Hello,

We sell tilting and turning positioners from a catalogue to small welding and machine shops. For the next series we need a servo motor with a right-angle gearbox, delivered as one unit. We expect to take 400 a year and can pay about €3,800 each.

The reduction must be 24.348 to 1, because the controllers already in the field are scaled for it. The motor runs at up to 3,000 rpm on a 400 V servo amplifier, so the output turns at 123 rpm, both ways. At low speed we need 500 N m lastingly, and 1,000 N m for starts. The gearbox itself should be rated for 900 N m lasting, since a stronger motor may follow. Play at the output should stay under 12 arcmin. If the supply fails, the unit must hold 1,000 N m, and it must still know its position when power returns.

Our 50 mm shaft passes right through the gearbox and is clamped by our shrink disc, which fits a 62 mm hub. Either output side must bolt to a plate with a 110 H7 recess, 4 mm deep, and eight M10 screws on a 130 mm circle. Some frames instead use four M16 screws on 140 by 125 mm. These sit on a face 100 mm from the output axis, opposite the motor, or on a side face 160 mm from it. Our cables end in M23 plugs, 8-pin for power and 12-pin for signals.

Most positioners carry the motor pointing up; a few lay the unit on its side face. There is room for 800 mm along the motor and 300 by 300 mm across it. With oil it may weigh 85 kg. Shops hose the machines down, so we ask for IP56. It starts at -15 °C, and its housings may reach 90 °C. Our fitters must be able to change the motor without draining the oil.

Regards,
Purchasing, positioner series

## Design

## What the output asks of everything behind it

Four cases set the sizes, all at the output:

- 500 N m lasting at low speed
- 900 N m lasting, for the gearing alone
- 1,000 N m at starts
- the brake slipping under an overload

I choose a 50 N m brake. Gear friction aside, it slips at 50 × 24.348 = 1,217 N m, which I take as the worst load on the shafts.

With three gear stages at about 96% together, 500 N m needs 500 / (24.348 × 0.96) = 21.4 N m from the motor, and 1,000 N m needs 42.8 N m. A 22 N m stator covers the first narrowly. Its torque falls toward 3,000 rpm, so 500 N m is a low-speed figure.

## Turning the corner

| Layout | At the brief's limits | Verdict |
|---|---|---|
| Worm stage | At about 85% efficiency, 500 N m needs 24 N m of motor, and more of it becomes heat | Rejected |
| Bevel 4:1, then helical 6.1:1 | With the same 16-tooth, module 2 last pinion, the output wheel grows to 97 teeth and about 102 mm radius; it cuts through the mounting face 100 mm from the output axis | Too big |
| Helical, bevel, helical | Fits in 695 mm; the bevel pinion turns at 1,154 rpm | Chosen |

The teeth are 25:65, 12:29 and 16:62, and 65/25 × 29/12 × 62/16 = 24.348. The modules are 1.5, 3.5 and 2. The motor axis stands 16 mm sideways and 68 mm up from the bevel pinion's, which is 69.86 mm. A helix of 14.9° gives the first pair exactly that centre distance.

The last mesh carries 1,217 / 0.066 = 18.4 kN at brake slip. The crown wheel's rim reaches within 31.5 mm of the output axis, so the hollow shaft is relieved to 61 mm there, which leaves 1 mm.

## Getting a 135 mm wheel into a closed box

The output wheel is 135 mm across and the output bearing bores are 100 mm, so the wheel can't enter from the side. The housing is therefore open toward the motor, and a separate 16 mm connecting flange closes it. The flange carries the motor on a 130 mm pilot and four M10 screws on 165 mm, a standard motor face.

The housing is iron. The output bearings' cups are held 152 mm apart. From 20 to 90 °C an aluminium box would outgrow the steel shaft by 11 × 10⁻⁶ × 152 × 70 = 0.12 mm and open the bearing setting. Iron grows nearly as steel does.

All shafts in the gearbox run in tapered roller bearings set by shims and retaining rings: two 32013 at the output, and four 33205 on the other two shafts. The bevel pinion's pair is preloaded on the bench and slides into a barrel in the housing as a set.

## Joining motor and gearbox

A complete bought motor would bring a plain shaft end. The 25-tooth pinion has a root diameter of 35.7 mm. Bored for a 24 mm keyed shaft, it would keep about 2.5 mm over the keyway, and for a 28 mm one about 0.5 mm. So the pinion gets a 20 mm shank that is pressed and cross-pinned into the motor shaft. I buy stator and rotor as bare units and build the motor round them.

At 50 N m the pinion's teeth carry 2.6 kN. With the pinion's overhang the front 6206 bearing takes about 3.2 kN, and the sprung 6205 at the rear about 0.5 kN.

The stator is shrunk in with 0.18 mm. At 90 °C the aluminium housing gives back 11 × 10⁻⁶ × 125 × 70 = 0.10 mm, so about 0.08 mm remains, or 0.06 mm in the widest bore. The 7.5 mm wall then presses with about 3 MPa, which at a friction of 0.1 holds 0.1 × 3 × π × 125 × 180 × 0.0625 = 1,325 N m. For 50 N m no pin is needed.

The brake is applied by springs and released by 24 V. A multi-turn absolute encoder sits on a taper at the shaft's end.

## Oil in two positions

With the motor up, cold oil stands at the lower lip of the level port, 21 mm below the motor-side joint. Hot oil should rise to about the top of the port. A small expansion tank beside the motor takes foam and drains it back, with the breather on top.

Lying on its side face, the unit is filled only to the side plug, and the breather changes places with the roof plug. The plug's centre is 17.5 mm below the flange's opening. The motor therefore comes off without draining in both positions.

## Pieces, materials, processes

At 400 a year a die-casting tool for each shield would weigh on the price, so the castings are poured in sand. Price also settles the teeth. Grinding would add an operation to every hardened gear, so the first two stages' flanks are only smoothed after hardening. That gives up some margin, which the last stage can't spare at 900 N m lasting: with smoothed flanks its stress could pass the limit by nearly 5%. The last pinion and the output wheel are therefore hobbed with 0.12 mm of stock on each flank and ground to the drawn play; this adds to the price. Before release, their flank stress must come out below the limit.

| Pieces | Material | Process and what it asks |
|---|---|---|
| Gear housing, connecting flange | cast iron | sand cast; 1° draft or more outside, at least 2 mm of stock on joint and mounting faces |
| Front and rear shield | aluminium A356 | sand cast, turned, drilled |
| Stator housing | aluminium 6063-T6 | extruded; one section all along, bored from both ends |
| Gears, countershaft, bevel pinion shaft | 16MnCr5 | turned, hobbed or milled, case-hardened; seats and the last pair's flanks ground |
| Hollow shaft | 42CrMo4 | turned, ground |
| Motor shaft | C45 | turned, ground |
| Spacers | S355 | turned from tube |
| Bevel shaft's shims | DC01 | laser cut |
| Rear cover, nameplates | aluminium 5052-H32 | laser cut |
| Cover gasket | closed-cell foam | cut from sheet |
| Tank | S235 | turned, welded |

Bearings, seals, rings, keys, screws, stator, rotor, brake, encoder, connectors and pipe fittings are bought.

## Leads and water

Phase, thermistor and brake leads pass through one sleeved slot in the rear shield to two keyed plugs under the rear cover. The two M23 receptacles sit on the rear shield's side. No wire enters the gearbox.

Both shield spigots have O-rings: a 2 mm cord in a 1.6 mm gap. The cover has a sponge ring, and the connecting flange is set in sealing compound.

## Assembly and service

1. Crown and output wheel go in through the motor-side opening, and their shafts are pressed through them.
2. Countershaft bearings follow, then the bevel pinion set, which is shimmed until the contact pattern is right.
3. Output bearings, seals, first wheel and connecting flange close the gearbox.
4. The motor is built separately and led into mesh on two guide studs.
5. Tank and oil come last.

To change a motor, the fitter undoes four M10 screws along its notched corners. The brake leaves with it, and a loaded table would then swing free and could crush the fitter. The service instructions must therefore have the table pinned or propped first, against 1,000 N m; whether it has a place for that is still to be asked of the buyer. The tank clears the motor's flange by only 0.6 mm, so it is unscrewed first; cold oil stands no higher than the lower lip of its port. Encoder and plugs are behind four M4 screws.

## Check against the brief

| Target | Verdict |
|---|---|
| 24.348:1, 123 rpm | Met: 3,000 / 24.348 = 123.2 rpm |
| 500 N m lasting | 22 × 24.348 × 0.96 = 514 N m at low speed; 3% margin, to be tested |
| 1,000 N m at starts | Needs 42.8 N m of motor; 28 A gives at most 44, less saturation. To be checked on the stator's peak curve, then tested |
| Gearbox 900 N m lasting | Not proven. Last-stage flank stress is estimated at 1,425 to 1,570 MPa against about 1,500 with smoothed flanks; to be worked out again for ground ones, and for the bevel stage, then tested; bearing life is open too, see below |
| Hold 1,000 N m | Met by rating: 1,217 N m |
| Play under 12 arcmin | 1.5 + 2.8 + 5.0 = 9.3 as drawn; to be tested after hardening and grinding |
| Position kept | Met within the absolute encoder's count of turns; if a table keeps turning one way, the controller must store the overruns |
| Shaft, frames, plugs | Met: 50 H7 bore, 62 mm seat; M16 on 140 × 125 mm, at 100 and 160 mm; M23 with 8 and 12 pins |
| Plates on either output side | The 110 mm pilot, 3.5 mm high, and eight M10 on 130 mm fit; the buyer has yet to confirm that the plates end 125 mm from the output axis toward the motor and are open for the shrink disc and the hollow shaft, which stands out 7.5 mm on one side and 38.5 mm on the other |
| 800 × 300 × 300 mm | Met: 695 × 268 × 262 mm over tank, screws and rivets |
| 85 kg | About 73 kg estimated, at most 78 kg if the oil comes on top; to be weighed |
| IP56; -15 to 90 °C | To be tested |
| Both positions | Provided for, with a change of oil quantity and breather; lying down, the output bearings get only splashed oil, to be tested |
| Motor change without draining | Met, with the oil cold |
| €3,800 | Not costed; quotes are needed before release. Sand castings, one extrusion, two stages of unground teeth and repeated bearings serve it |

Two more points stay open. The most loaded countershaft bearing is estimated at 6,500 to 13,000 hours at 500 N m and full speed in its worse direction. At 900 N m that falls by 1.8^(10/3) = 7.1 times, to about 900 to 1,800 hours. The buyer must say how many are needed; more would take larger bearings. The hollow shaft keeps only 2.5 mm under its keyseat, the price of a 50 mm bore in a 65 mm bearing. Its fatigue there at 900 N m must be worked out; if it fails, the keyseat has to be shallower.

design.py (build123d, millimetres) builds the pieces and their assembly, and ends with product, the parts list, where each made piece names the folder of its shop programs. Its other words: bodies: what moves as one, the first standing still; joins: how the copies of a body hold; joints: a tree, each at 0 in the pose drawn; couples: gears, screws, belts and cables; cables: drawn only; order: each copy with the way it comes from, and how far; show: about six seconds of the product at work; stands: false if it is held, hung or bolted down; mounted: what a wall, door or bench holds; yearly: how many are made in a year; spec: the ratings, loads, sizes and flows of such a product; drives: what moves each axis; tolerances: datums, sizes and fits that matter, by piece. Part 1 of 3:

FILE: design.py
"""Servo gearmotor: a synchronous motor with brake and encoder on a three-stage helical bevel gear unit, ratio 24.348."""

from collections import namedtuple
from functools import cache
from math import acos, asin, atan, atan2, cos, degrees, hypot, pi, radians, sin, sqrt, tan

from build123d import *


# ---------------------------------------------------------------- fits and allowances
EDGE = 0.5  # lead-in chamfer
BREAK = 0.4  # chamfer round the castings' machined faces, where a hand meets them
SNUG, TIGHT = 0.01, 0.02  # k5 under a ball bearing, m5 under a roller bearing
PRESS, CROWN_PRESS, ROTOR_PRESS, OUTPUT_PRESS = 0.03, 0.04, 0.05, 0.08  # each seat carries its peak torque by friction, before key or pin bears
STATOR_SHRINK = 0.18  # 0.08 of it is left with the aluminium housing at 90 C
PLAY = 0.04  # spigots
PILOT_PLAY = 0.1  # the motor's pilot is j6 in H7 by its standard; its recess is milled
STOCK, JOINT_STOCK = 3, 2  # machining stock on castings
DRAFT = 1
BLEND = 2.5
SHIM = 0.5  # a pack, chosen at assembly and drawn as one ring

# ---------------------------------------------------------------- axes
OUTPUT_Z = 160
COUNTER_Z = 77
MOTOR_Z = 145
MOTOR_X = -172  # face that the motor is bolted to
BEVEL_Y = 16
OUTPUT = Plane((0, 0, OUTPUT_Z), (1, 0, 0), (0, 1, 0)).location
COUNTER = Plane((0, 0, COUNTER_Z), (1, 0, 0), (0, 1, 0)).location
BEVEL = Plane((0, BEVEL_Y, COUNTER_Z), (0, -1, 0), (-1, 0, 0)).location  # at the apex of both pitch cones
MOTOR = Plane((MOTOR_X, 0, MOTOR_Z), (0, -1, 0), (-1, 0, 0)).location  # z runs to the motor's rear, x to its connectors
OVER = Rot(180, 0, 0)
SIDES = (OVER, Location())
UP, DOWN = (Align.CENTER, Align.CENTER, Align.MIN), (Align.CENTER, Align.CENTER, Align.MAX)

# ---------------------------------------------------------------- gearing: 65/25 x 29/12 x 62/16 = 11687/480 = 24.348
Helical = namedtuple("Helical", "module teeth helix shift backlash z0 z1")
Bevel = namedtuple("Bevel", "teeth cone addendum dedendum fillet shift hand crowning")
PRESSURE_ANGLE = 20
FIRST_BACKLASH, BEVEL_BACKLASH, LAST_BACKLASH = 0.1, 0.08, 0.05  # off each tooth of both gears: 1.5 + 2.8 + 5 = 9.3 arcmin at the output
GRINDING_STOCK = 0.12  # left by the hob on each flank of the last pair, which is ground after hardening to the teeth as drawn; the wheel's press fit then takes up less than 0.01 of the play
FIRST_MODULE, FIRST_TEETH = 1.5, (25, 65)
BEVEL_MODULE, BEVEL_TEETH = 3.5, (12, 29)
LAST_MODULE, LAST_TEETH = 2, (16, 62)
FIRST_HELIX = degrees(acos(FIRST_MODULE * sum(FIRST_TEETH) / 2 / hypot(BEVEL_Y, MOTOR_Z - COUNTER_Z)))
LAST_HELIX = 15  # left-handed on the countershaft, so that its thrust opposes the crown wheel's larger one
MOTOR_PINION = Helical(FIRST_MODULE, FIRST_TEETH[0], FIRST_HELIX, 0.2, FIRST_BACKLASH, -48, -22)
FIRST_WHEEL = Helical(FIRST_MODULE, FIRST_TEETH[1], -FIRST_HELIX, -0.2, FIRST_BACKLASH, 125, 149)
LAST_PINION = Helical(LAST_MODULE, LAST_TEETH[0], -LAST_HELIX, 0.5, LAST_BACKLASH, -48, 0)
OUTPUT_WHEEL = Helical(LAST_MODULE, LAST_TEETH[1], LAST_HELIX, 0.73, LAST_BACKLASH, -46, -2)  # the two shifts make up the centre distance of 83
BEVEL_FACE, BEVEL_PRESSURE_ANGLE, SPIRAL_ANGLE = 18, 22, 25
HEEL = BEVEL_MODULE * hypot(*BEVEL_TEETH) / 2
TOE = HEEL - BEVEL_FACE
BEVEL_PINION = Bevel(BEVEL_TEETH[0], atan2(*BEVEL_TEETH), 4.1, 3, 1.1, 0.3, 1, 0.02)
CROWN = Bevel(BEVEL_TEETH[1], pi / 2 - BEVEL_PINION.cone, 1.85, 4.8, 1.1, -0.3, -1, 0)
MESH_LINE = degrees(atan2(MOTOR_Z - COUNTER_Z, BEVEL_Y))
ROTOR = MOTOR * Rot(0, 0, (MESH_LINE * sum(FIRST_TEETH) + 180 * (FIRST_TEETH[0] - 1)) % 360 / FIRST_TEETH[0])  # turned into mesh

# ---------------------------------------------------------------- standard parts
Bearing = namedtuple("Bearing", "bore d width cup rollers")
Ring = namedtuple("Ring", "seat groove thick slot radial lug")
Key = namedtuple("Key", "width height length sunk seat z")
Plug = namedtuple("Plug", "thread collar socket recess")
OUTPUT_BEARING = Bearing(65, 100, 23, 17.5, 26)  # 32013 X
SMALL_BEARING = Bearing(25, 52, 22, 18, 15)  # 33205
FRONT_BEARING = Bearing(30, 62, 16, 16, 9)  # 6206
REAR_BEARING = Bearing(25, 52, 15, 15, 9)  # 6205
RING_100, RING_62, RING_52 = Ring(100, 103.5, 3, 3.15, 8.4, 9.2), Ring(62, 65, 2, 2.15, 5.5, 7.3), Ring(52, 55, 2, 2.15, 4.7, 6.7)  # DIN 472
RING_30, RING_20 = Ring(30, 28.6, 1.5, 1.6, 3.5, 5), Ring(20, 19, 1.2, 1.3, 2.6, 4)  # DIN 471
OUTPUT_KEY, CROWN_KEY = Key(20, 8, 63, 5, 66, -12), Key(8, 7, 25, 4, 28, 33)  # DIN 6885
FIRST_KEY, BRAKE_KEY = Key(6, 6, 20, 3.5, 20, 137), Key(8, 7, 20, 4, 30, 292)
SUPPORT_RING = 2.5  # DIN 988
SMALL_PLUG, LARGE_PLUG = Plug(12, 17, 6, 21), Plug(16, 21, 8, 29)  # DIN 908
PLUG_PITCH, PLUG_LENGTH, PLUG_COLLAR, PLUG_SUNK = 1.5, 11, 4, 5
NUT_D, NUT_HEIGHT, NUT_PITCH, TAB_THICK, TAB_WIDTH, TAB_DEPTH, TABS = 38, 7, 1.5, 1.25, 5, 2, 13  # KM5 and MB5
PIPE_THREAD, PIPE_PITCH, PIPE_BORE = 16.66, 1.337, 12  # R 3/8

# ---------------------------------------------------------------- gear housing
SIDE_Y, PAD_Y, PILOT_Y = 80, 92.5, 96
TOP_Z, BELLY_Z, END_X, STRIP_X, BACK_X = 260, 4, 96, 100, -149
CORNER, BACK_CORNER = 11, 14
STRIP_WIDTH, END_STRIPS, FOOT_STRIPS = 50, (60, 200), (-98, 42)
STRIP_HOLE_Y, STRIP_THREAD, STRIP_DEPTH = 62.5, 16, 24
PAD_HALF, PAD_CLIP, LOBE_R, PAD_DRAFT = 74.5, 15, 36.5, 5
PILOT_D, PILOT_EDGE, PAD_CIRCLE, PAD_HOLES, PAD_THREAD, PAD_DEPTH = 110, 0.8, 130, 8, 10, 15
JOINT_X, FRAME_X, FRAME_Y, FRAME_LOW, FRAME_HIGH, FRAME_CLIP = -156, -128.5, 87, 14, 234, 10
ROOM_Y, WALL, OUTPUT_BOSS_Y, COUNTER_BOSS_Y, MOUTH_LOW, MOUTH_HIGH = 71, 11, 58.5, 52, 19, 234
SEAL_Y, SEAL_WIDTH, SEAL_RIBS, CAP_Y, CAP_WIDTH = 95, 10, 20, 91.5, 6.5
OUTPUT_CONE_Y, COUNTER_CONE_Y = 53, -LAST_PINION.z0
OUTPUT_CUP_SPACER = (99.9, 90, 4)  # the abutment bore and the room for the cage that a 32013 X needs
OUTPUT_CUP_Y = OUTPUT_CONE_Y + OUTPUT_BEARING.width
OUTPUT_RING_Y = OUTPUT_CUP_Y + OUTPUT_CUP_SPACER[2] + SHIM
COUNTER_RING_Y = COUNTER_CONE_Y + SMALL_BEARING.width + SHIM + SUPPORT_RING  # its groove lies deeper than the pad's threads reach
BARREL_D, BARREL_FROM, BARREL_TO, BARREL_THROAT, SPACER_LENGTH = 70, 54, 122, 48, 13  # holds the bevel pinion shaft against a shoulder
SPACER_Z = BARREL_FROM + SMALL_BEARING.width
TAB_Z = SPACER_Z + SPACER_LENGTH + SMALL_BEARING.width
PINION_SHIM, PINION_CUP_SPACER = (51.8, BARREL_THROAT, SHIM), (51.9, BARREL_THROAT, 8)  # both clear the cages, and the spacer keeps the retaining ring behind the tab washer
BARREL_SHOULDER, PINION_CUP_Z = SPACER_Z - SMALL_BEARING.cup - SHIM, SPACER_Z + SPACER_LENGTH + SMALL_BEARING.cup
BARREL_RING = PINION_CUP_Z + PINION_CUP_SPACER[2] + SHIM
BARREL_GROOVE = BARREL_RING + RING_52.thick - RING_52.slot
FLANGE_SCREWS = [(s * 76, z - MOTOR_Z) for s in (-1, 1) for z in (26, 112, 168, 224)]  # about the motor axis
DOWELS, DOWEL_D, DOWEL_LENGTH, DOWEL_SLOT = [(-79, -75), (79, -75)], 8, 20, 2  # the second stands in a slot
FLANGE_THREAD, FLANGE_DEPTH = 8, 15
PORT_X, PORT_Z, PORT_Y, PORT_SPOT = -143, 140, 86, 24
PLUG_RIM, PORT_RIM = PLUG_SUNK - EDGE, FRAME_Y - PORT_Y - BREAK  # height over a spot face at which the chamfer of its rim begins
FOOT_PLANE, END_PLANE, JOINT_PLANE, PAD_PLANES = Plane.XY, Plane.YZ.offset(STRIP_X), Plane.YZ.offset(JOINT_X), [Plane.XZ.offset(s * PAD_Y) for s in (1, -1)]
PAD_SPOTS = [(PAD_CIRCLE / 2 * cos(a), PAD_CIRCLE / 2 * sin(a)) for a in (2 * pi * (k + 0.5) / PAD_HOLES for k in range(PAD_HOLES))]
PAD_SEATS = [OUTPUT * side * Pos(x, y, PAD_Y) for side in SIDES for x, y in PAD_SPOTS]
END_SEATS = [Pos(STRIP_X, s * STRIP_HOLE_Y, z) * Rot(0, 90, 0) for z in END_STRIPS for s in (-1, 1)]
FOOT_SEATS = [Pos(x, s * STRIP_HOLE_Y, 0) * OVER for x in FOOT_STRIPS for s in (-1, 1)]
SIDE_PLUG = Pos(-48, PLUG_SUNK - SIDE_Y, 72.5) * Rot(90, 0, 0)
ROOF_PLUG = Pos(69, 0, TOP_Z - PLUG_SUNK)
FILL_PLUG = Pos(-115, 0, TOP_Z - PLUG_SUNK)
DRAIN_PLUG = Pos(-28, -50, BELLY_Z + PLUG_SUNK + 1) * OVER
TANK_PORT = Pos(PORT_X, -PORT_Y, PORT_Z) * Rot(90, 0, 0)
LEVEL_PORT = Pos(PORT_X, PORT_Y, PORT_Z) * Rot(-90, 0, 0)  # with the motor upright, the cold oil stands at its lower lip
LUG_HALF, LUG_RUN_OUT = (27, 35), 25  # a shallow flat stays between each pair of strips, where the casting's holding lug is milled off
LUG_FLAT = LUG_HALF[1] * tan(radians(DRAFT))
LUG_FLATS = [Pos(END_X - LUG_FLAT, 0, sum(END_STRIPS) / 2) * Rot(0, 90, 0), Pos(sum(FOOT_STRIPS) / 2, 0, BELLY_Z + LUG_FLAT) * OVER]
PLATE_SEAT, PLATE_SEAT_WIDTH = Pos(-74, 0, TOP_Z - 0.8), 40
GEAR_PLATE, PLATE_THICK, RIVET_Y, RIVET_D, RIVET_LENGTH = (37, 74), 0.8, 32, 2.5, 5

# ---------------------------------------------------------------- connecting flange, in the motor's frame
FLANGE_THICK = JOINT_X - MOTOR_X
DISC_D, DISC_THICK, DISC_PROUD, DISC_BLEND, FLANGE_OPENING = 200, 11, 2, 4.5, 110
MOTOR_PILOT, MOTOR_PILOT_HEIGHT, PILOT_RECESS, MOTOR_CIRCLE, MOTOR_THREAD = 130, 3.5, 5.8, 165, 10  # IEC 60072 flange FF165
MOTOR_THREAD_DEPTH, MOTOR_CORE_DEPTH = 12.25, 14.5  # blind, so that no oil creeps along the screws
PILOT_O_RING, MOTOR_WASHER, EARTH_WASHER = (124, 3), (16, 10.5, 1), (8, 4.3, 0.5)
MOTOR_SCREWS = [(a * MOTOR_CIRCLE / sqrt(8), b * MOTOR_CIRCLE / sqrt(8)) for a, b in ((1, 1), (-1, 1), (-1, -1), (1, -1))]
FLANGE_SUNK = 8.5

# ---------------------------------------------------------------- motor, z from its flange face
SQUARE, FACE_WIDTH, NOTCH_R = 145, 96, 8
CHANNEL, FLUTE, FLUTES = (36, 2.5), (3, 0.6), (25, 33, 41)  # width and depth of the lengthwise grooves
SHIELD_THICK, BODY_END, REAR_LENGTH = 11, 338, 78
SPIGOT_D, SPIGOT_LENGTH, BODY_BORE = 126, 9, 122
O_RING, O_GROOVE = (122, 2), (122.8, 2.8)
TIE_SCREWS, TIE_THREAD, TIE_DEPTH = [(a * 38, b * 62) for a, b in ((1, 1), (-1, 1), (-1, -1), (1, -1))], 6, 18
FRONT_SUNK, REAR_GRIP = 6.5, 46
EYE_Y, EYE_Z, EYE_THREAD, EYE_DEPTH = 39, 64, 8, 15
MOTOR_PLATE, MOTOR_PLATE_AT = (50, 90), (-11, 66)
HUB_D, HUB_END, LIP_D, MOTOR_SEAL = 78, 32, 43, (28, 47, 7)
FRONT_BEARING_Z, BEARING_RELIEF, RIBS, RIB_WIDTH, RIB_TOP, POCKET_D, POCKET_FLOOR = 11, 55, 6, 6, 16, 110, 7
STATOR_D, STATOR_BORE, SLOTS, STACK_FROM, STACK_TO, WINDING_HEAD = 125, 76, 27, 64, 244, 28
CORE_D, CORE_BORE, POLES, MAGNET_THICK, MAGNET_ROWS, MAGNET_ARC, STAGGER, BAND_THICK = 67, 40, 6, 3, 3, 50, 2, 0.5
REAR = MOTOR * Pos(0, 0, BODY_END)  # frame of the rear shield
CONNECTOR_FACE, REAR_ROOM_D, REAR_FLOOR, REAR_HUB_D, REAR_HUB_END, REAR_THROAT = 75, 120, 6, 84, 18, 40
REAR_BEARING_Z, WAVE_HEIGHT = -8, 2.5
REAR_SEAT_END = REAR_BEARING_Z + REAR_BEARING.width + WAVE_HEIGHT
POWER_AT, POWER_REACH, SIGNAL_AT, SIGNAL_REACH, SIGNAL_SWIVEL = (20, 22), 37, (-18, 43), 26, 12
POWER_TAIL, SIGNAL_TAIL = 22, 12
CONNECTOR_FLANGE, CONNECTOR_BASE, CONNECTOR_HOLES, CONNECTOR_HEIGHT, CONNECTOR_WAY, CONNECTOR_DEPTH = 28, 3, 22.6, 26, 17, 7  # M23 receptacles, holes on a circle of 32
CONNECTOR_O_RING, CONNECTOR_GROOVE = (20, 1.5), (23.5, 19.5, 1.15)
BRAKE_D, BRAKE_BORE, BRAKE_CIRCLE, BRAKE_ANGLES, BRAKE_DEPTH, BRAKE_POST = 100, 49, 88, (0, 120, 240), 11, 8
BRAKE_BODY, ARMATURE, BRAKE_DISC, CENTRE_PLATE, BRAKE_PLATE, BRAKE_GAP = 30, 6, 4, 3, 5, 0.06  # two discs give four friction faces; the five gaps make up the armature's stroke of 0.3
BRAKE_HEX, HEX_PLAY, BRAKE_HUB, HUB_LEAD = 42, 0.15, (280, 304), 6
BRAKE_LENGTH = BRAKE_BODY + ARMATURE + 2 * BRAKE_DISC + CENTRE_PLATE + BRAKE_PLATE + 5 * BRAKE_GAP
BRAKE_Z, BRAKE_EDGE, BRAKE_SPOT, BRAKE_SCREW_Z = 2 - SPIGOT_LENGTH, 1, 11, 4.5  # a recess in the rear shield centres it
CENTRE_PLATE_Z = BRAKE_PLATE + BRAKE_DISC + 2 * BRAKE_GAP - BRAKE_LENGTH
LEAD_CIRCLE, LEAD_ANGLE, BRAKE_LEAD_ANGLE, LEAD_SLOT = 102, 155, 147, (16, 14)  # the plugs pass whole through the slot
SOCKET, SOCKET_Y, SOCKET_FOOT, SOCKET_SCREWS = (32, 15, 20), 45.5, 3, [(-9, 34), (9, 34)]  # on the rear shield's hub
STATOR_PLUG, BRAKE_PLUG, LEAD_PLUG_LENGTH = (17, 11, 5.5), (7, 10, -10), 16  # width, depth and place in the socket
SHAFT_END, TAPER, ENCODER_THREAD_DEPTH = 352, (9.25, 8.25, 10), 23  # 1:10 encoder taper
ENCODER_D, ENCODER_HEIGHT, ENCODER_EARS, ENCODER_ANGLE, EAR_ANGLE, EARTH_ANGLE, LUG_ANGLE, HUB_SCREW_DEPTH = 56, 42, 70, -25, -30, 50, -15, 9
ENCODER = REAR * Pos(0, 0, REAR_HUB_END) * Rot(0, 0, ENCODER_ANGLE)
COVER_INSET, COVER_THICK, COVER_DEPTH = 4, 3, 10
GASKET, GASKET_RECESS = (131, 124, 3), (131.4, 2)  # closed-cell sponge, squeezed by a third when the cover seats on metal
COVER_SCREWS = [(a * 61, b * 36) for a, b in ((1, 1), (-1, 1), (-1, -1), (1, -1))]

# ---------------------------------------------------------------- expansion tank
ELBOW_LEG, ADAPTOR_REACH, NIPPLE_LENGTH, PIPE_GRIP = 25, 23, 38, 10
TANK_D, TANK_WALL, TANK_LENGTH, TANK_RIM, TANK_END = 67, 2, 71, 2, 12
SPANNER_CIRCLE, SPANNER_HOLE, SPANNER_DEPTH = 40, 6, 5
BREATHER_RISE = 20  # out of the inlet's line, and uppermost when the unit lies
ELBOW = Plane((PORT_X, -PORT_Y - ADAPTOR_REACH - ELBOW_LEG, PORT_Z), (0, 1, 0), (-1, 0, 0)).location
TANK = ELBOW * Pos(0, 0, ELBOW_LEG + NIPPLE_LENGTH - 2 * PIPE_GRIP)


def steps(start, *rest):
    """Cylinders (d, from, to) in a row, from the start and each one's (d, end)."""
    return [(d, z0, z1) for z0, (d, z1) in zip([start] + [z for _, z in rest], rest)]


# ---------------------------------------------------------------- shafts
OUTPUT_SEAT, SMALL_SEAT = OUTPUT_BEARING.bore + PRESS, SMALL_BEARING.bore + TIGHT
SEAL_TRACK = OUTPUT_BEARING.bore - 0.1  # h11; the bearings pass over it without scoring it
CROWN_RELIEF = (61, 28, 49)  # the crown wheel's rim runs in it
OUTPUT_HUB = (88, 22)  # diameter and end
HOLLOW_SHAFT = steps(-131, (61.8, -122), (62, -101), (SEAL_TRACK, -OUTPUT_CUP_Y), (OUTPUT_SEAT, OUTPUT_WHEEL.z0 + 0.5), (OUTPUT_KEY.seat + OUTPUT_PRESS, OUTPUT_HUB[1]),
                     (70, CROWN_RELIEF[2] - 1), (73, OUTPUT_CONE_Y), (OUTPUT_SEAT, OUTPUT_CUP_Y), (SEAL_TRACK, 100))
SEAL_LEADS = {HOLLOW_SHAFT[2][1]: 2, HOLLOW_SHAFT[-1][2]: 2}  # cones that lead the seals' lips on
SEAT_GROOVE = (61.2, HOLLOW_SHAFT[0][2] - 1, HOLLOW_SHAFT[0][2])  # marks where the shrink disc's seat begins
HOLLOW_BORE = [(50, HOLLOW_SHAFT[0][1], HOLLOW_SHAFT[-1][2])]  # 50 H7; the seat of 62 takes a standard shrink disc
BORE_RELIEF = [(24.5, -94), (25.5, -88), (25.5, 57), (24.5, 63)]
CROWN_NOSE, CROWN_LAND, CROWN_WEB, CROWN_BACK = 2, 13.5, 18, 31  # from the apex; the land takes the corners off the teeth's toes
CROWN_HUB_D, CROWN_TOE_D, CROWN_FACE_D, CROWN_FILLET = 49, 67, 42, 1
COUNTER_END = COUNTER_CONE_Y + SMALL_BEARING.width
COUNTERSHAFT = steps(-COUNTER_END, (SMALL_SEAT, -COUNTER_CONE_Y), (33, BEVEL_Y + CROWN_NOSE), (CROWN_KEY.seat + CROWN_PRESS, COUNTER_CONE_Y - 0.5), (SMALL_SEAT, COUNTER_END))
HOB_NECK = [(16.5, 16), (15, 11), (15, LAST_PINION.z1)]  # the hob runs out over it, and so does a grinding wheel of up to 150
BEVEL_COLLAR, BEVEL_HEAD_D = 31, BARREL_THROAT - 1
BEVEL_SHAFT = steps(BARREL_FROM, (SMALL_SEAT, TAB_Z - 1), (SMALL_BEARING.bore, FIRST_WHEEL.z0), (FIRST_KEY.seat + PRESS, 153))
DRAW_THREAD = (8, 12)  # draws the first wheel on, and the pinion set out of the barrel
THREAD_RELIEF = (22.7, TAB_Z - 3, TAB_Z)
SHAFT_NOSE, SHANK_D, SHANK_END, SHANK_FILLET, SOCKET_EDGE, CROSS_PIN = -16, 20, 8, 1, 1.2, (5, 26, -8)
CROSS_PIN_BORE = 3
PINION_SHANK = steps(MOTOR_PINION.z1, (MOTOR_SEAL[0], SHAFT_NOSE), (SHANK_D + PRESS, SHANK_END))
MOTOR_SHAFT = steps(SHAFT_NOSE, (MOTOR_SEAL[0], 6.5), (FRONT_BEARING.bore + SNUG, FRONT_BEARING_Z + FRONT_BEARING.width), (37, STACK_FROM - 2), (CORE_BORE + ROTOR_PRESS, STACK_TO), (46, STACK_TO + 8),
                    (37, BRAKE_HUB[0]), (BRAKE_KEY.seat + TIGHT, BODY_END + REAR_BEARING_Z), (REAR_BEARING.bore + SNUG, SHAFT_END - 6), (22, SHAFT_END))
SHAFT_RINGS = (FRONT_BEARING_Z - RING_30.slot, BRAKE_HUB[1])
OUTPUT_SPACER = (75, 65.2, OUTPUT_CONE_Y + OUTPUT_WHEEL.z0)
INNER_SPACER, OUTER_SPACER = (31, 25.2, SPACER_LENGTH - SHIM), (51.9, 44, SPACER_LENGTH)
PRELOAD_SHIM = (*INNER_SPACER[:2], SHIM)  # 31 is the largest abutment that clears a 33205's cage
TANK_SHELL = (TANK_D, TANK_D - 2 * TANK_WALL, TANK_LENGTH - 2 * TANK_RIM)
TANK_DISC = steps(0, (TANK_D, TANK_RIM), (TANK_SHELL[1] - 0.2, TANK_END))
COARSE = {3: 0.5, 4: 0.7, 5: 0.8, 6: 1, 8: 1.25, 10: 1.5, 16: 2}
CLEARANCE = {3: 3.4, 4: 4.5, 5: 5.5, 6: 6.6, 8: 9, 10: 11}
COUNTERBORE = {6: 11, 8: 14.5}


# ================================================================ sketches and cutters
def polar(r, angle):
    return r * cos(radians(angle)), r * sin(radians(angle))


def contour(rows, inside=False, edge=EDGE, wide=()):
    """The (r, z) line along a row of cylinders, its outer corners chamfered; wide gives larger chamfers by their z."""
    out, line = -1 if inside else 1, []
    for k, (d, z0, z1) in enumerate(rows):
        a, b = (min(dict(wide).get(z, edge), max(out * (d - rows[n][0]) / 2, 0) if 0 <= n < len(rows) else d) for n, z in ((k - 1, z0), (k + 1, z1)))
        line += [(d / 2 - out * a, z0), (d / 2, z0 + a), (d / 2, z1 - b), (d / 2 - out * b, z1)]
    return [p for p, q in zip(line, [(-1, 0)] + line) if hypot(p[0] - q[0], p[1] - q[1]) > 1e-6]


def solid_line(line):
    return [(0, line[0][1]), *line, (0, line[-1][1])]


def half_section(points):
    """A closed (r, z) outline, ready to be revolved about z."""
    with BuildSketch(Plane.XZ) as section:
        with BuildLine():
            Polyline(*points, close=True)
        make_face()
    return section.sketch


def bush_section(d, bore, length, z=0, edge=0.3):
    return half_section(contour([(d, z, z + length)], edge=edge) + contour([(bore, z, z + length)], True, edge)[::-1])


def annulus(d, bore, z=0):
    with BuildSketch(Plane.XY.offset(z)) as ring:
        Circle(d / 2)
        Circle(bore / 2, mode=Mode.SUBTRACT)
    return ring.sketch


def drill_depth(thread, depth):
    """How deep the full diameter of a blind thread's core hole goes."""
    return depth + 2 * COARSE[thread]


def drill_point(d):
    return d / 2 * tan(radians(20))


@cache
def tapped_hole(thread, depth):
    """A blind thread below z = 0, with its core hole and the drill's point."""
    core, floor = (thread - COARSE[thread]) / 2, drill_depth(thread, depth)
    with BuildPart() as hole:
        revolve(half_section([(0, 0), (thread / 2 + 0.2, 0), (thread / 2, -0.2), (thread / 2, -depth), (core, -depth), (core, -floor), (0, -floor - drill_point(2 * core))]))
    return hole.part


@cache
def blind_hole(d, depth, edge=0.3):
    with BuildPart() as hole:
        revolve(half_section([(0, 0), (d / 2 + edge, 0), (d / 2, -edge), (d / 2, -depth), (0, -depth - drill_point(d))]))
    return hole.part


@cache
def oil_port(thread, recess, rim=PLUG_RIM):
    """A spot face at z = 0 with a chamfered rim, and a fine thread through the wall under it."""
    r = recess / 2
    with BuildPart() as port:
        revolve(half_section(solid_line([(r, 0), (r, rim), (r + 1, rim + 1), (r + 1, 20)])))
        Cylinder(thread / 2, 18, align=DOWN)
    return port.part


def outlines(part, *planes):
    """The outer wires of the part's faces that lie in the planes."""
    return ShapeList(face.outer_wire() for plane in planes for face in part.faces().filter_by(plane) if abs(plane.to_local_coords(face.center()).Z) < 0.01)


def keyseat(key):
    """The floor of a parallel key's seat, on the +x side of its shaft."""
    with BuildSketch(Plane.YZ.offset(key.seat / 2 - key.sunk)) as floor:
        with Locations((0, key.z)):
            SlotOverall(key.length, key.width, rotation=90)
    return floor.sketch


def keyway_top(key):
    return key.seat / 2 - key.sunk + key.height + 0.3


def keyway(key, z):
    with BuildSketch(Plane.XY.offset(z)) as way:
        Rectangle(keyway_top(key), key.width, align=(Align.MIN, Align.CENTER))
    return way.sketch


def pitch_d(gear):
    return gear.module * gear.teeth / cos(radians(gear.helix))


def tip_d(gear):
    return pitch_d(gear) + 2 * gear.module * (1 + gear.shift)


def lead(gear):
    return pi * pitch_d(gear) / tan(radians(gear.helix))


def rim_line(gear):
    """The blank's rim, chamfered by one module to lead the teeth into mesh."""
    return contour([(tip_d(gear), gear.z0, gear.z1)], edge=gear.module)


def helical_teeth(gear):
    """Involute teeth from z0 to z1, with chamfered ends; at mid-face one of them stands on +x."""
    pitch, tip = pitch_d(gear) / 2, tip_d(gear) / 2
    pressure = atan(tan(radians(PRESSURE_ANGLE)) / cos(radians(gear.helix)))
    base, root, round_r = pitch * cos(pressure), tip - 2.25 * gear.module, 0.2 * gear.module
    twist, step = 360 * (gear.z1 - gear.z0) / lead(gear), 360 / gear.teeth

    def half(r):
        roll = acos(min(base / r, 1))
        return degrees((pi / 2 + 2 * gear.shift * tan(radians(PRESSURE_ANGLE))) / gear.teeth - gear.backlash / 2 / pitch + tan(pressure) - pressure - tan(roll) + roll)

    radii = [root + round_r + (tip - root - round_r) * k / 5 for k in range(6)]
    foot = half(radii[0]) + degrees(round_r / root)
    with BuildSketch(Plane.XY.offset(gear.z0)) as outline:
        with BuildLine():
            for at in (k * step - twist / 2 for k in range(gear.teeth)):
                for s in (-1, 1):
                    Spline(*[polar(r, at + s * half(r)) for r in radii])
                    RadiusArc(polar(radii[0], at + s * half(radii[0])), polar(root, at + s * foot), s * 1.2 * round_r)
                ThreePointArc(*[polar(tip, at + s * half(tip)) for s in (-1, 0, 1)])
                ThreePointArc(polar(root, at + foot), polar(root, at + step / 2), polar(root, at + step - foot))
        make_face()
    with BuildPart(mode=Mode.PRIVATE) as teeth:
        add(Solid.extrude_linear_with_rotation(outline.sketch.face(), (0, 0, gear.z0), (0, 0, gear.z1 - gear.z0), twist))
        for z, way in ((gear.z0, gear.module), (gear.z1, -gear.module)):
            revolve(half_section([(tip - 2 * gear.module, z - way), (tip + gear.module, z - way), (tip + gear.module, z + 2 * way)]), mode=Mode.SUBTRACT)
    return teeth.part


def on_cone(gear, distance, height):
    """(r, z) of a point so far from the apex, at a height over the pitch cone that is given as at the heel."""
    h = height * distance / HEEL
    return distance * sin(gear.cone) + h * cos(gear.cone), distance * cos(gear.cone) - h * sin(gear.cone)


def spiral(gear, distance):
    """The angle by which a bevel tooth has wound round its axis, counted from mid-face."""
    middle = (HEEL + TOE) / 2
    return gear.hand * tan(radians(SPIRAL_ANGLE)) * (distance - middle) / (middle * sin(gear.cone))


def gap_section(gear, distance):
    """Points round one tooth gap, on a plane square to the pitch cone: flank, root and flank. The flanks are spherical involutes, crowned along the tooth."""
    base = asin(sin(gear.cone) * cos(radians(BEVEL_PRESSURE_ANGLE)))
    thick = BEVEL_MODULE * (pi / 2 + 2 * gear.shift * tan(radians(BEVEL_PRESSURE_ANGLE))) - BEVEL_BACKLASH - 2 * gear.crowning * ((2 * distance - HEEL - TOE) / BEVEL_FACE) ** 2

    def involute(cone):
        return acos(cos(cone) / cos(base)) / sin(base) - acos(tan(base) / tan(cone)) if cone > base else 0

    def ray(cone, angle):
        return Vector(sin(cone) * cos(angle), sin(cone) * sin(angle), cos(cone))

    def point(height, across):
        cone, reach = gear.cone + atan(height / HEEL), distance
        half = (pi - thick / BEVEL_MODULE) / gear.teeth - involute(gear.cone) + involute(cone)
        for _ in range(12):
            way = ray(cone, pi / gear.teeth + spiral(gear, reach) + across * half)
            reach = distance / way.dot(ray(gear.cone, pi / gear.teeth + spiral(gear, distance)))
        return way * reach

    low, high = gear.fillet - gear.dedendum, gear.addendum + 0.3
    left, right = ([point(low + (high - low) * k / 6, s) for k in range(7)] for s in (-1, 1))
    root = [point(h * gear.fillet - gear.dedendum, s) for h, s in ((0.3, -0.67), (0, 0), (0.3, 0.67))]
    return left[::-1], [left[0], *root, right[0]], right, point(high + 1, 0)


def bevel_gap(gear):
    sections = []
    for k in range(8):
        *sides, top = gap_section(gear, TOE - 4 + (BEVEL_FACE + 10) * k / 7)
        sections.append(Wire([*(Edge.make_spline(side, parameters=list(range(len(side)))) for side in sides), Edge.make_line(sides[2][-1], top), Edge.make_line(top, sides[0][0])]))
    return Solid.make_loft(sections)


def frame_outline():
    """Half of the joint between housing and connecting flange, as (y, z)."""
    inner = FRAME_Y - FRAME_CLIP
    rise = FRAME_CLIP + inner * tan(radians(DRAFT))
    return [(0, FRAME_LOW - rise + 2), (inner, FRAME_LOW - FRAME_CLIP + 2), (FRAME_Y, FRAME_LOW), (FRAME_Y, FRAME_HIGH), (inner, FRAME_HIGH + FRAME_CLIP), (0, FRAME_HIGH + rise)]


def motor_outline(z=0, inset=0, pad=0, corner=1.5):
    """The motor's square with its notched corners; pad raises the connector side."""
    with BuildSketch(Plane.XY.offset(z)) as outline:
        Rectangle(FACE_WIDTH - 2 * inset, SQUARE - 2 * inset)
        with Locations((pad / 2, 0)):
            Rectangle(SQUARE - 2 * inset + pad, FACE_WIDTH - 2 * inset)
        corners = outline.vertices().sort_by_distance((0, 0, 0))
        fillet(corners[4:], corner)
        fillet(outline.vertices().sort_by_distance((0, 0, 0))[:4], NOTCH_R + inset)
    return outline.sketch


# ================================================================ gear housing
@cache
def housing_casting():
    """The outside as cast, parted at y = 0, with stock on the faces that are machined."""
    proud, half = STOCK + SIDE_Y * tan(radians(DRAFT)), STRIP_WIDTH / 2
    side = [(BACK_X, BELLY_Z + BACK_CORNER), (BACK_X + BACK_CORNER, BELLY_Z)]
    for x in FOOT_STRIPS:
        side += [(x - half - 2, BELLY_Z), (x - half, -proud), (x + half, -proud), (x + half + 2, BELLY_Z)]
    side += [(END_X - CORNER, BELLY_Z), (END_X, BELLY_Z + CORNER)]
    for z in END_STRIPS:
        side += [(END_X, z - half - 2), (STRIP_X + proud, z - half - 1), (STRIP_X + proud, z + half + 1), (END_X, z + half + 2)]
    side += [(END_X, TOP_Z - CORNER), (END_X - CORNER, TOP_Z), (BACK_X + BACK_CORNER, TOP_Z), (BACK_X, TOP_Z - BACK_CORNER)]
    with BuildPart() as frame:
        with BuildSketch(Plane.YZ.offset(JOINT_X - 2 * STOCK)):
            Polygon(*[(-y, z) for y, z in frame_outline()[::-1]], align=None)
        extrude(amount=FRAME_X - JOINT_X + 4 * STOCK)
        with BuildSketch():
            Polygon((JOINT_X - JOINT_STOCK - (FRAME_Y + 3) * tan(radians(DRAFT)), 0), (JOINT_X - JOINT_STOCK, -FRAME_Y - 1), (FRAME_X, -FRAME_Y - 1), (FRAME_X + 2, 2 - SIDE_Y), (FRAME_X + 2, 0), align=None)
        extrude(amount=TOP_Z, mode=Mode.INTERSECT)
        fillet([e for e in frame.edges() if e.center().X > FRAME_X - 1 and e.center().Y < -SIDE_Y], 2)
    with BuildPart() as casting:
        with BuildSketch(Plane.XZ):
            Polygon(*side, align=None)
        extrude(amount=SIDE_Y, taper=DRAFT)
        fillet([e for e in casting.edges() if e.center().Y < -1], BLEND)
        wall = casting.faces().sort_by(Axis.Y)[0].center().Y
        with BuildSketch(Plane.XZ.offset(-wall)) as pad:
            with Locations((0, OUTPUT_Z)):
                Rectangle(2 * PAD_HALF, 2 * PAD_HALF)
            chamfer(pad.vertices(), PAD_CLIP)
            with Locations((0, (OUTPUT_Z + COUNTER_Z) / 2)):
                SlotCenterToCenter(OUTPUT_Z - COUNTER_Z, 2 * LOBE_R, rotation=90)
        extrude(amount=PAD_Y + STOCK + wall, taper=PAD_DRAFT)
        fillet(casting.faces().filter_by(Plane.XZ).group_by(Axis.Y)[1][0].inner_wires()[0].edges(), BLEND)
        with BuildSketch(Plane.XZ.offset(PAD_Y)):
            with Locations((0, OUTPUT_Z)):
                Circle(PILOT_D / 2 + STOCK + 1)
        extrude(amount=PILOT_Y + STOCK - PAD_Y, taper=PAD_DRAFT)
        add(frame.part)
        mirror(about=Plane.XZ)
    return casting.part


@cache
def housing_room():
    """The oil room that the core leaves, with the bosses, webs and barrel that stand into it"""
    low, high, end, mouth = BELLY_Z + WALL, TOP_Z - WALL, END_X - WALL, JOINT_X - 4 * STOCK
    with BuildPart() as room:
        with BuildSketch(Plane.XZ) as side:
            Polygon((mouth, MOUTH_LOW), (FRAME_X - 8, MOUTH_LOW), (FRAME_X + 6, low), (end, low), (end, high), (FRAME_X, high), (FRAME_X - 12, MOUTH_HIGH), (mouth, MOUTH_HIGH), align=None)
            fillet([v for v in side.vertices() if v.X > mouth + 1], 10)
        extrude(amount=ROOM_Y, both=True)
        fillet([e for e in room.edges() if abs(e.center().Y) > ROOM_Y - 1 and e.center().X > mouth + 1], 4)
        with Locations(*[OUTPUT * s * Pos(0, 0, OUTPUT_BOSS_Y) for s in SIDES]):
            Cone(62, 78, ROOM_Y - OUTPUT_BOSS_Y + 1, align=UP, mode=Mode.SUBTRACT)
        with Locations(*[COUNTER * s * Pos(0, 0, COUNTER_BOSS_Y) for s in SIDES]):
            Cone(35, 48, ROOM_Y - COUNTER_BOSS_Y + 1, align=UP, mode=Mode.SUBTRACT)
        with Locations(*END_SEATS, *FOOT_SEATS):
            Cone(13.5, 16, STRIP_DEPTH + 13, align=DOWN, mode=Mode.SUBTRACT)
        with Locations(SIDE_PLUG, ROOF_PLUG, DRAIN_PLUG):
            Cone(13, 19, PLUG_LENGTH + 1, align=DOWN, mode=Mode.SUBTRACT)
        with Locations(FILL_PLUG):
            Cone(16, 22, PLUG_LENGTH + 1, align=DOWN, mode=Mode.SUBTRACT)
        with Locations(*[MOTOR * Pos(x, y) for x, y in FLANGE_SCREWS + DOWELS[1:]]):
            Cylinder(11, FRAME_X - MOTOR_X, align=DOWN, mode=Mode.SUBTRACT)
        with BuildSketch(Plane.YZ.offset(-BARREL_TO)) as barrel:
            with Locations((BEVEL_Y, COUNTER_Z)):
                Circle(BARREL_D / 2)
                Rectangle(WALL, COUNTER_Z, align=(Align.CENTER, Align.MAX))
                Rectangle(3 * SIDE_Y, WALL)
            fillet([v for v in barrel.vertices() if abs(hypot(v.X - BEVEL_Y, v.Y - COUNTER_Z) - BARREL_D / 2) < 0.1], 6)
        extrude(amount=BARREL_TO - BARREL_FROM, mode=Mode.SUBTRACT)
        with Locations(BEVEL * Pos(0, 0, BARREL_FROM)):
            Cylinder(BARREL_THROAT / 2 - STOCK - 1, BARREL_TO - BARREL_FROM, align=UP)
        with BuildSketch(Plane.XY.offset(COUNTER_Z - WALL)):  # a notch in the web keeps the side plug free
            with Locations((-BARREL_FROM, -43)):
                RectangleRounded(32, 36, 8)
        extrude(amount=2 * WALL)
    return room.part


def make_gear_housing():
    rim = PILOT_D / 2 - PILOT_EDGE
    with BuildPart() as housing:
        add(housing_casting())
        add(housing_room(), mode=Mode.SUBTRACT)
        # joint face, mounting strips and pilot ends
        with Locations((JOINT_X, 0, 0)):
            Box(STRIP_X - JOINT_X, 2 * PILOT_Y, TOP_Z + 1, align=(Align.MIN, Align.CENTER, Align.MIN), mode=Mode.INTERSECT)
        # output faces, pilots with their lead-in, bearing bores and ring grooves
        for side in SIDES:
            extrude(OUTPUT * side * annulus(2 * OUTPUT_Z, PILOT_D, PAD_Y), 2 * STOCK, mode=Mode.SUBTRACT)
            revolve(OUTPUT * side * half_section([(rim - 1, PILOT_Y + 1), (rim + 2, PILOT_Y + 1), (rim + 2, PILOT_Y - 2)]), Axis.Z.located(OUTPUT), mode=Mode.SUBTRACT)
            for frame, ring, at, mouth in ((OUTPUT, RING_100, OUTPUT_RING_Y, PILOT_Y), (COUNTER, RING_52, COUNTER_RING_Y, PAD_Y)):
                with Locations(frame * side * Pos(0, 0, mouth)):
                    Cylinder(ring.seat / 2, mouth - COUNTER_BOSS_Y + 1, align=DOWN, mode=Mode.SUBTRACT)
                    Cone(ring.seat / 2, ring.seat / 2 + EDGE, EDGE, align=DOWN, mode=Mode.SUBTRACT)
                with Locations(frame * side * Pos(0, 0, at + ring.thick)):
                    Cylinder(ring.groove / 2, ring.slot, align=DOWN, mode=Mode.SUBTRACT)
        # broken edges round strips, joint face and pads
        chamfer(outlines(housing.part, FOOT_PLANE, END_PLANE, JOINT_PLANE, *PAD_PLANES).edges(), BREAK)
        # seat of the bevel pinion's bearings
        with Locations(BEVEL * Pos(0, 0, BARREL_TO)):
            Cylinder(BARREL_THROAT / 2, BARREL_TO - BARREL_FROM + 2, align=DOWN, mode=Mode.SUBTRACT)
            Cylinder(SMALL_BEARING.d / 2, BARREL_TO - BARREL_SHOULDER, align=DOWN, mode=Mode.SUBTRACT)
            Cone(SMALL_BEARING.d / 2, SMALL_BEARING.d / 2 + EDGE, EDGE, align=DOWN, mode=Mode.SUBTRACT)
        with Locations(BEVEL * Pos(0, 0, BARREL_GROOVE)):
            Cylinder(RING_52.groove / 2, RING_52.slot, align=UP, mode=Mode.SUBTRACT)
        # threads, dowel holes and oil ports
        with Locations(*PAD_SEATS):
            add(tapped_hole(PAD_THREAD, PAD_DEPTH), mode=Mode.SUBTRACT)
        with Locations(*END_SEATS, *FOOT_SEATS):
            add(tapped_hole(STRIP_THREAD, STRIP_DEPTH), mode=Mode.SUBTRACT)
        with Locations(*[MOTOR * Pos(x, y, -FLANGE_THICK) for x, y in FLANGE_SCREWS]):
            add(tapped_hole(FLANGE_THREAD, FLANGE_DEPTH), mode=Mode.SUBTRACT)
        with Locations(*[MOTOR * Pos(x, y, -FLANGE_THICK) for x, y in DOWELS]):
            add(blind_hole(DOWEL_D, DOWEL_LENGTH / 2 + 3), mode=Mode.SUBTRACT)
        with Locations(SIDE_PLUG, ROOF_PLUG, DRAIN_PLUG):
            add(oil_port(SMALL_PLUG.thread, SMALL_PLUG.recess), mode=Mode.SUBTRACT)
        with Locations(FILL_PLUG):
            add(oil_port(LARGE_PLUG.thread, LARGE_PLUG.recess), mode=Mode.SUBTRACT)
        with Locations(TANK_PORT, LEVEL_PORT):
            add(oil_port(LARGE_PLUG.thread, PORT_SPOT, PORT_RIM), mode=Mode.SUBTRACT)
        # flats between the strips, and for the nameplate
        for flat in LUG_FLATS:
            with BuildSketch(Plane(flat * Pos(0, 0, LUG_RUN_OUT) * Plane.XZ.location)):
                SlotCenterToCenter(2 * LUG_HALF[0] + 2, 2 * LUG_RUN_OUT)
            extrude(amount=SIDE_Y, both=True, mode=Mode.SUBTRACT)
        with BuildSketch(Plane(PLATE_SEAT * Plane.XZ.location)):
            Polygon(*[(s * (PLATE_SEAT_WIDTH / 2 + rise), rise) for s, rise in ((-1, 0), (1, 0), (1, 2), (-1, 2))], align=None)
        extrude(amount=SIDE_Y, both=True, mode=Mode.SUBTRACT)
        with Locations(PLATE_SEAT):
            with Locations((0, -RIVET_Y), (0, RIVET_Y)):
                add(blind_hole(RIVET_D, RIVET_LENGTH + 0.5), mode=Mode.SUBTRACT)
    return housing.part


@cache
def flange_casting():
    """Parted at the disc's rear face, with stock on both joint faces."""
    half = [(y, z - MOTOR_Z) for y, z in frame_outline()]
    with BuildPart() as blends:  # where the disc stands out from the plate's sides
        with BuildSketch(Plane.XZ):
            with Locations((0, -DISC_THICK)):
                Rectangle(2 * (FRAME_Y + DISC_BLEND) - 1, DISC_BLEND, align=(Align.CENTER, Align.MAX))
            with Locations(*[(s * (FRAME_Y + DISC_BLEND - 0.25), 0.05 - DISC_THICK - DISC_BLEND) for s in (-1, 1)]):
                Circle(DISC_BLEND, mode=Mode.SUBTRACT)
        extrude(amount=DISC_D / 4, both=True)
        with Locations((0, 0, -DISC_THICK)):
            Cone(DISC_D / 2 - 1, DISC_D / 2 - 0.5, DISC_BLEND + 1, align=DOWN, mode=Mode.INTERSECT)
    with BuildPart() as casting:
        with BuildSketch(Plane.XY.offset(-DISC_THICK)) as plate:
            Polygon(*half, *[(-y, z) for y, z in half[-2:0:-1]], align=None)
        extrude(amount=DISC_THICK - DISC_PROUD, taper=2 * DRAFT)
        extrude(-plate.sketch.face(), amount=FLANGE_THICK - DISC_THICK + STOCK, taper=2 * DRAFT)
        add(blends.part)
        with Locations((0, 0, -DISC_THICK)):
            Cone(DISC_D / 2, DISC_D / 2 - 0.4, DISC_THICK + STOCK, align=UP)
            Cone(FLANGE_OPENING / 2 - STOCK - 1, FLANGE_OPENING / 2 - STOCK, FLANGE_THICK, align=UP, mode=Mode.SUBTRACT)
            Cone(FLANGE_OPENING / 2 - STOCK, FLANGE_OPENING / 2 - STOCK - 1, FLANGE_THICK, align=DOWN, mode=Mode.SUBTRACT)
    return casting.part


def make_connecting_flange():
    with BuildPart() as flange:
        add(flange_casting())
        Box(2 * DISC_D, 2 * DISC_D, FLANGE_THICK, align=DOWN, mode=Mode.INTERSECT)
        Hole(FLANGE_OPENING / 2)
        Cylinder(MOTOR_PILOT / 2, PILOT_RECESS, align=DOWN, mode=Mode.SUBTRACT)
        Cone(MOTOR_PILOT / 2, MOTOR_PILOT / 2 + EDGE, EDGE, align=DOWN, mode=Mode.SUBTRACT)
        with Locations(*FLANGE_SCREWS):
            CounterBoreHole(CLEARANCE[FLANGE_THREAD] / 2, COUNTERBORE[FLANGE_THREAD] / 2, FLANGE_SUNK)
        with Locations(*MOTOR_SCREWS):
            Cylinder(MOTOR_THREAD / 2, MOTOR_THREAD_DEPTH, align=DOWN, mode=Mode.SUBTRACT)
            Cylinder((MOTOR_THREAD - COARSE[MOTOR_THREAD]) / 2, MOTOR_CORE_DEPTH, align=DOWN, mode=Mode.SUBTRACT)
        with Locations(DOWELS[0]):
            Hole(DOWEL_D / 2)
        with BuildSketch():
            with Locations(DOWELS[1]):
                SlotCenterToCenter(DOWEL_SLOT, DOWEL_D + PLAY)
        extrude(amount=-FLANGE_THICK, mode=Mode.SUBTRACT)
    return flange.part


# ================================================================ gear train
def make_hollow_shaft():
    with BuildPart() as shaft:
        revolve(half_section(contour(HOLLOW_SHAFT, wide=SEAL_LEADS) + contour(HOLLOW_BORE, True)[::-1]))
        revolve(half_section(BORE_RELIEF), mode=Mode.SUBTRACT)
        for d, z0, z1 in (CROWN_RELIEF, SEAT_GROOVE):
            extrude(annulus(OUTPUT_BEARING.d, d, z0), z1 - z0, mode=Mode.SUBTRACT)
        extrude(keyseat(OUTPUT_KEY), OUTPUT_KEY.height, mode=Mode.SUBTRACT)
    return shaft.part


def hub_line(gear, hub):
    return [(hub[0] / 2 + 2, gear.z1), (hub[0] / 2, gear.z1 + 2), *contour([(hub[0], gear.z1, hub[1])])[2:]]


def keyed_wheel(gear, key, hub=None):
    end = hub[1] if hub else gear.z1
    with BuildPart() as wheel:
        add(helical_teeth(gear))
        if hub:
            revolve(half_section(solid_line(hub_line(gear, hub))))
        revolve(half_section(solid_line(contour([(key.seat, gear.z0, end)], True))), mode=Mode.SUBTRACT)
        extrude(keyway(key, gear.z0), end - gear.z0, mode=Mode.SUBTRACT)
    return wheel.part


def make_output_wheel():
    return keyed_wheel(OUTPUT_WHEEL, OUTPUT_KEY, OUTPUT_HUB)


def make_first_wheel():
    return keyed_wheel(FIRST_WHEEL, FIRST_KEY)


def make_countershaft():
    with BuildPart() as shaft:
        revolve(half_section(solid_line(contour(COUNTERSHAFT))))
        with Locations((0, 0, LAST_PINION.z0)):
            Cylinder(tip_d(LAST_PINION), LAST_PINION.z1 - LAST_PINION.z0, align=UP, mode=Mode.SUBTRACT)
        revolve(half_section([*HOB_NECK, *[(tip_d(LAST_PINION), z) for _, z in HOB_NECK[::-2]]]), mode=Mode.SUBTRACT)
        add(helical_teeth(LAST_PINION))
        extrude(keyseat(CROWN_KEY), CROWN_KEY.height, mode=Mode.SUBTRACT)
    return shaft.part


def crown_lines():
    """The crown wheel's blank: hub, land and face cone from the bore outward, and its back from the rim inward."""
    toe, heel, end = on_cone(CROWN, TOE, CROWN.addendum), on_cone(CROWN, HEEL, CROWN.addendum), COUNTER_CONE_Y - BEVEL_Y
    front = [*contour([(CROWN_HUB_D, CROWN_NOSE, CROWN_LAND)])[:2], (CROWN_HUB_D / 2, CROWN_LAND), (toe[0] * CROWN_LAND / toe[1], CROWN_LAND), heel]
    back = [(heel[0], CROWN_BACK - 1), (heel[0] - 1, CROWN_BACK), (CROWN_FACE_D / 2 + 1, CROWN_BACK), (CROWN_FACE_D / 2, end)]
    return front, back, contour([(CROWN_KEY.seat, CROWN_NOSE, end)], True)


def make_crown_wheel():
    front, back, bore = crown_lines()
    with BuildPart() as wheel:
        revolve(half_section(front + back + bore[::-1]))
        with BuildSketch(Plane.XZ):  # the teeth run out into this groove
            with Locations((CROWN_HUB_D / 2, CROWN_WEB)):
                RectangleRounded((CROWN_TOE_D - CROWN_HUB_D) / 2, CROWN_WEB, CROWN_FILLET, align=(Align.MIN, Align.MAX))
        revolve(mode=Mode.SUBTRACT)
        extrude(keyway(CROWN_KEY, 0), COUNTER_CONE_Y, mode=Mode.SUBTRACT)
        with PolarLocations(0, CROWN.teeth):
            add(bevel_gap(CROWN), mode=Mode.SUBTRACT)
    return wheel.part

def bevel_head():
    """The blank of the bevel pinion: tip cone, a rim that passes the barrel's shoulder, back cone and the collar that its bearing stands on."""
    toe = on_cone(BEVEL_PINION, TOE, BEVEL_PINION.addendum)
    back = [on_cone(BEVEL_PINION, HEEL, (d / 2 - HEEL * sin(BEVEL_PINION.cone)) / cos(BEVEL_PINION.cone)) for d in (BEVEL_HEAD_D, BEVEL_COLLAR)]
    return [toe, (BEVEL_HEAD_D / 2, toe[1] * BEVEL_HEAD_D / 2 / toe[0]), *back, (BEVEL_COLLAR / 2, BARREL_FROM)]


def make_bevel_pinion_shaft():
    relief_d, relief_from, relief_to = THREAD_RELIEF
    with BuildPart() as shaft:
        revolve(half_section(solid_line(bevel_head() + [(SMALL_SEAT / 2, BARREL_FROM)] + contour(BEVEL_SHAFT)[2:])))
        with PolarLocations(0, BEVEL_PINION.teeth):
            add(bevel_gap(BEVEL_PINION), mode=Mode.SUBTRACT)
        extrude(annulus(NUT_D, relief_d, relief_from), relief_to - relief_from, mode=Mode.SUBTRACT)
        extrude(annulus(NUT_D, RING_20.groove, FIRST_WHEEL.z1), RING_20.slot, mode=Mode.SUBTRACT)
        extrude(keyseat(FIRST_KEY), FIRST_KEY.height, mode=Mode.SUBTRACT)
        with BuildSketch(Plane.YZ.offset(SMALL_BEARING.bore / 2 - TAB_DEPTH)):  # slot for the tab washer
            with Locations((0, (TAB_Z + FIRST_WHEEL.z0) / 2)):
                SlotCenterToCenter(FIRST_WHEEL.z0 - TAB_Z + 2, TAB_WIDTH, rotation=90)
        extrude(amount=2 * TAB_DEPTH, mode=Mode.SUBTRACT)
        with Locations((0, 0, BEVEL_SHAFT[-1][2])):
            add(tapped_hole(*DRAW_THREAD), mode=Mode.SUBTRACT)
    return shaft.part


def make_motor_pinion():
    with BuildPart() as pinion:
        revolve(half_section(solid_line([(PINION_SHANK[0][0] / 2, MOTOR_PINION.z1)] + contour(PINION_SHANK)[2:])))
        fillet(pinion.edges().filter_by(GeomType.CIRCLE).filter_by_position(Axis.Z, SHAFT_NOSE - 0.1, SHAFT_NOSE + 0.1).sort_by(SortBy.RADIUS)[0], SHANK_FILLET)
        add(helical_teeth(MOTOR_PINION))
        with Locations((0, 0, CROSS_PIN[2])):
            Cylinder(CROSS_PIN[0] / 2, CROSS_PIN[1], rotation=(0, 90, 0), mode=Mode.SUBTRACT)
    return pinion.part


def bush(d, bore, length, edge=0.3):
    with BuildPart() as ring:
        revolve(bush_section(d, bore, length, edge=edge))
    return ring.part


def make_output_spacer():
    return bush(*OUTPUT_SPACER)


def make_inner_spacer():
    return bush(*INNER_SPACER)


def make_outer_spacer():
    return bush(*OUTER_SPACER)


def make_pinion_cup_spacer():
    return bush(*PINION_CUP_SPACER)


def make_output_cup_spacer():
    return bush(*OUTPUT_CUP_SPACER)


def make_pinion_shim():
    return bush(*PINION_SHIM, 0)


def make_preload_shim():
    return bush(*PRELOAD_SHIM, 0)


# ================================================================ motor
def stator_profile():
    """The extruded section, with its grooves on top and underneath."""
    with BuildSketch() as profile:
        add(motor_outline())
        with Locations((0, SQUARE / 2), (0, -SQUARE / 2)):
            RectangleRounded(CHANNEL[0], 2 * CHANNEL[1], 0.8, mode=Mode.SUBTRACT)
            with Locations(*[(s * x, 0) for x in FLUTES for s in (-1, 1)]):
                RectangleRounded(FLUTE[0], 2 * FLUTE[1], 0.4, mode=Mode.SUBTRACT)
        Circle(BODY_BORE / 2, mode=Mode.SUBTRACT)
    return profile.sketch


STATOR_SEAT = steps(SHIELD_THICK, (SPIGOT_D, STACK_FROM - 4), (STATOR_D, STACK_TO), (BODY_BORE, BODY_END - SPIGOT_LENGTH - 1), (SPIGOT_D, BODY_END))
EYE_SEAT = Pos(SQUARE / 2, EYE_Y, EYE_Z) * Rot(0, 90, 0)


def make_stator_housing():
    with BuildPart() as housing:
        extrude(Pos(0, 0, SHIELD_THICK) * stator_profile(), BODY_END - SHIELD_THICK)
        revolve(half_section(solid_line(contour(STATOR_SEAT, True))), mode=Mode.SUBTRACT)
        with Locations(Pos(0, 0, BODY_END), Pos(0, 0, SHIELD_THICK) * OVER):
            with Locations(*TIE_SCREWS):
                add(tapped_hole(TIE_THREAD, TIE_DEPTH), mode=Mode.SUBTRACT)
        with Locations(EYE_SEAT):
            add(tapped_hole(EYE_THREAD, EYE_DEPTH), mode=Mode.SUBTRACT)
    return housing.part


SPIGOT_END = SHIELD_THICK + SPIGOT_LENGTH
FRONT_O_RING_Z, REAR_O_RING_Z = SHIELD_THICK + SPIGOT_LENGTH / 2, -SPIGOT_LENGTH / 2
FRONT_OUTSIDE = steps(-MOTOR_PILOT_HEIGHT, (MOTOR_PILOT - PILOT_PLAY, 0), (DISC_D, SHIELD_THICK), (SPIGOT_D - PLAY, SPIGOT_END))
FRONT_BORES = steps(-MOTOR_PILOT_HEIGHT, (MOTOR_SEAL[1], MOTOR_SEAL[2] - MOTOR_PILOT_HEIGHT + 1), (LIP_D, FRONT_BEARING_Z - 3), (BEARING_RELIEF, FRONT_BEARING_Z), (FRONT_BEARING.d - SNUG, HUB_END))
REAR_BORES = steps(-SPIGOT_LENGTH, (BRAKE_D, BRAKE_Z), (REAR_BEARING.d, REAR_SEAT_END), (REAR_THROAT, REAR_HUB_END))
REAR_INSIDE = contour(REAR_BORES, True, wide={-SPIGOT_LENGTH: BRAKE_EDGE})


@cache
def front_shield_casting():
    """Flange, spigot, hub and ribs as cast, parted at the flange's front."""
    nose, pilot, rim, spigot = -MOTOR_PILOT_HEIGHT - STOCK, MOTOR_PILOT / 2 + STOCK, DISC_D / 2 + STOCK, SPIGOT_D / 2 + STOCK
    hub, pocket, seat = HUB_D / 2, POCKET_D / 2, FRONT_BEARING.d / 2 - STOCK
    with BuildPart() as casting:
        with BuildSketch(Plane.XZ) as section:
            Polygon((0, nose), (pilot, nose), (pilot + 3, -STOCK), (rim + 0.5, -STOCK), (rim, SHIELD_THICK + STOCK), (spigot + 1, SHIELD_THICK + STOCK), (spigot, SPIGOT_END + STOCK), (pocket + 1, SPIGOT_END + STOCK),
                    (pocket, POCKET_FLOOR), (hub + 1.5, POCKET_FLOOR), (hub, HUB_END + STOCK), (seat, HUB_END + STOCK), (seat - 1, FRONT_BEARING_Z + STOCK), (0, FRONT_BEARING_Z + STOCK), align=None)
            fillet([v for v in section.vertices() if 1 < v.X < rim - 1 and nose + 1 < v.Y < SPIGOT_END], 3)
        revolve()
        with BuildSketch(Plane.YZ.offset(hub - 2), mode=Mode.PRIVATE) as rib:
            with Locations((0, POCKET_FLOOR - 1)):
                Trapezoid(RIB_WIDTH + 1, RIB_TOP - POCKET_FLOOR + 1, 86, align=(Align.CENTER, Align.MIN))
        for k in range(RIBS):
            extrude(Rot(0, 0, 360 * (k + 0.5) / RIBS) * rib.sketch, pocket - hub + 5)
    return casting.part


def make_front_shield():
    with BuildPart() as shield:
        add(front_shield_casting())
        revolve(half_section(contour(FRONT_OUTSIDE) + [(POCKET_D / 2 - 5, SPIGOT_END), (POCKET_D / 2 - 5, HUB_END)] + contour(FRONT_BORES, True)[::-1]), mode=Mode.INTERSECT)
        extrude(annulus(DISC_D, O_GROOVE[0], FRONT_O_RING_Z), O_GROOVE[1] / 2, both=True, mode=Mode.SUBTRACT)
        with Locations((0, 0, FRONT_BEARING_Z + FRONT_BEARING.width)):
            Cylinder(RING_62.groove / 2, RING_62.slot, align=UP, mode=Mode.SUBTRACT)
        with Locations(*MOTOR_SCREWS):
            Hole(CLEARANCE[MOTOR_THREAD] / 2)
        with Locations(*[Pos(x, y) * OVER for x, y in TIE_SCREWS]):
            CounterBoreHole(CLEARANCE[TIE_THREAD] / 2, COUNTERBORE[TIE_THREAD] / 2, FRONT_SUNK)
    return shield.part


SHIELD_PLANE, COVER_PLANE, CONNECTOR_PLANE = Plane.XY, Plane.XY.offset(REAR_LENGTH), Plane.YZ.offset(CONNECTOR_FACE)
CONNECTOR_SEATS = [Pos(CONNECTOR_FACE, *at) * Rot(0, 90, 0) for at in (POWER_AT, SIGNAL_AT)]
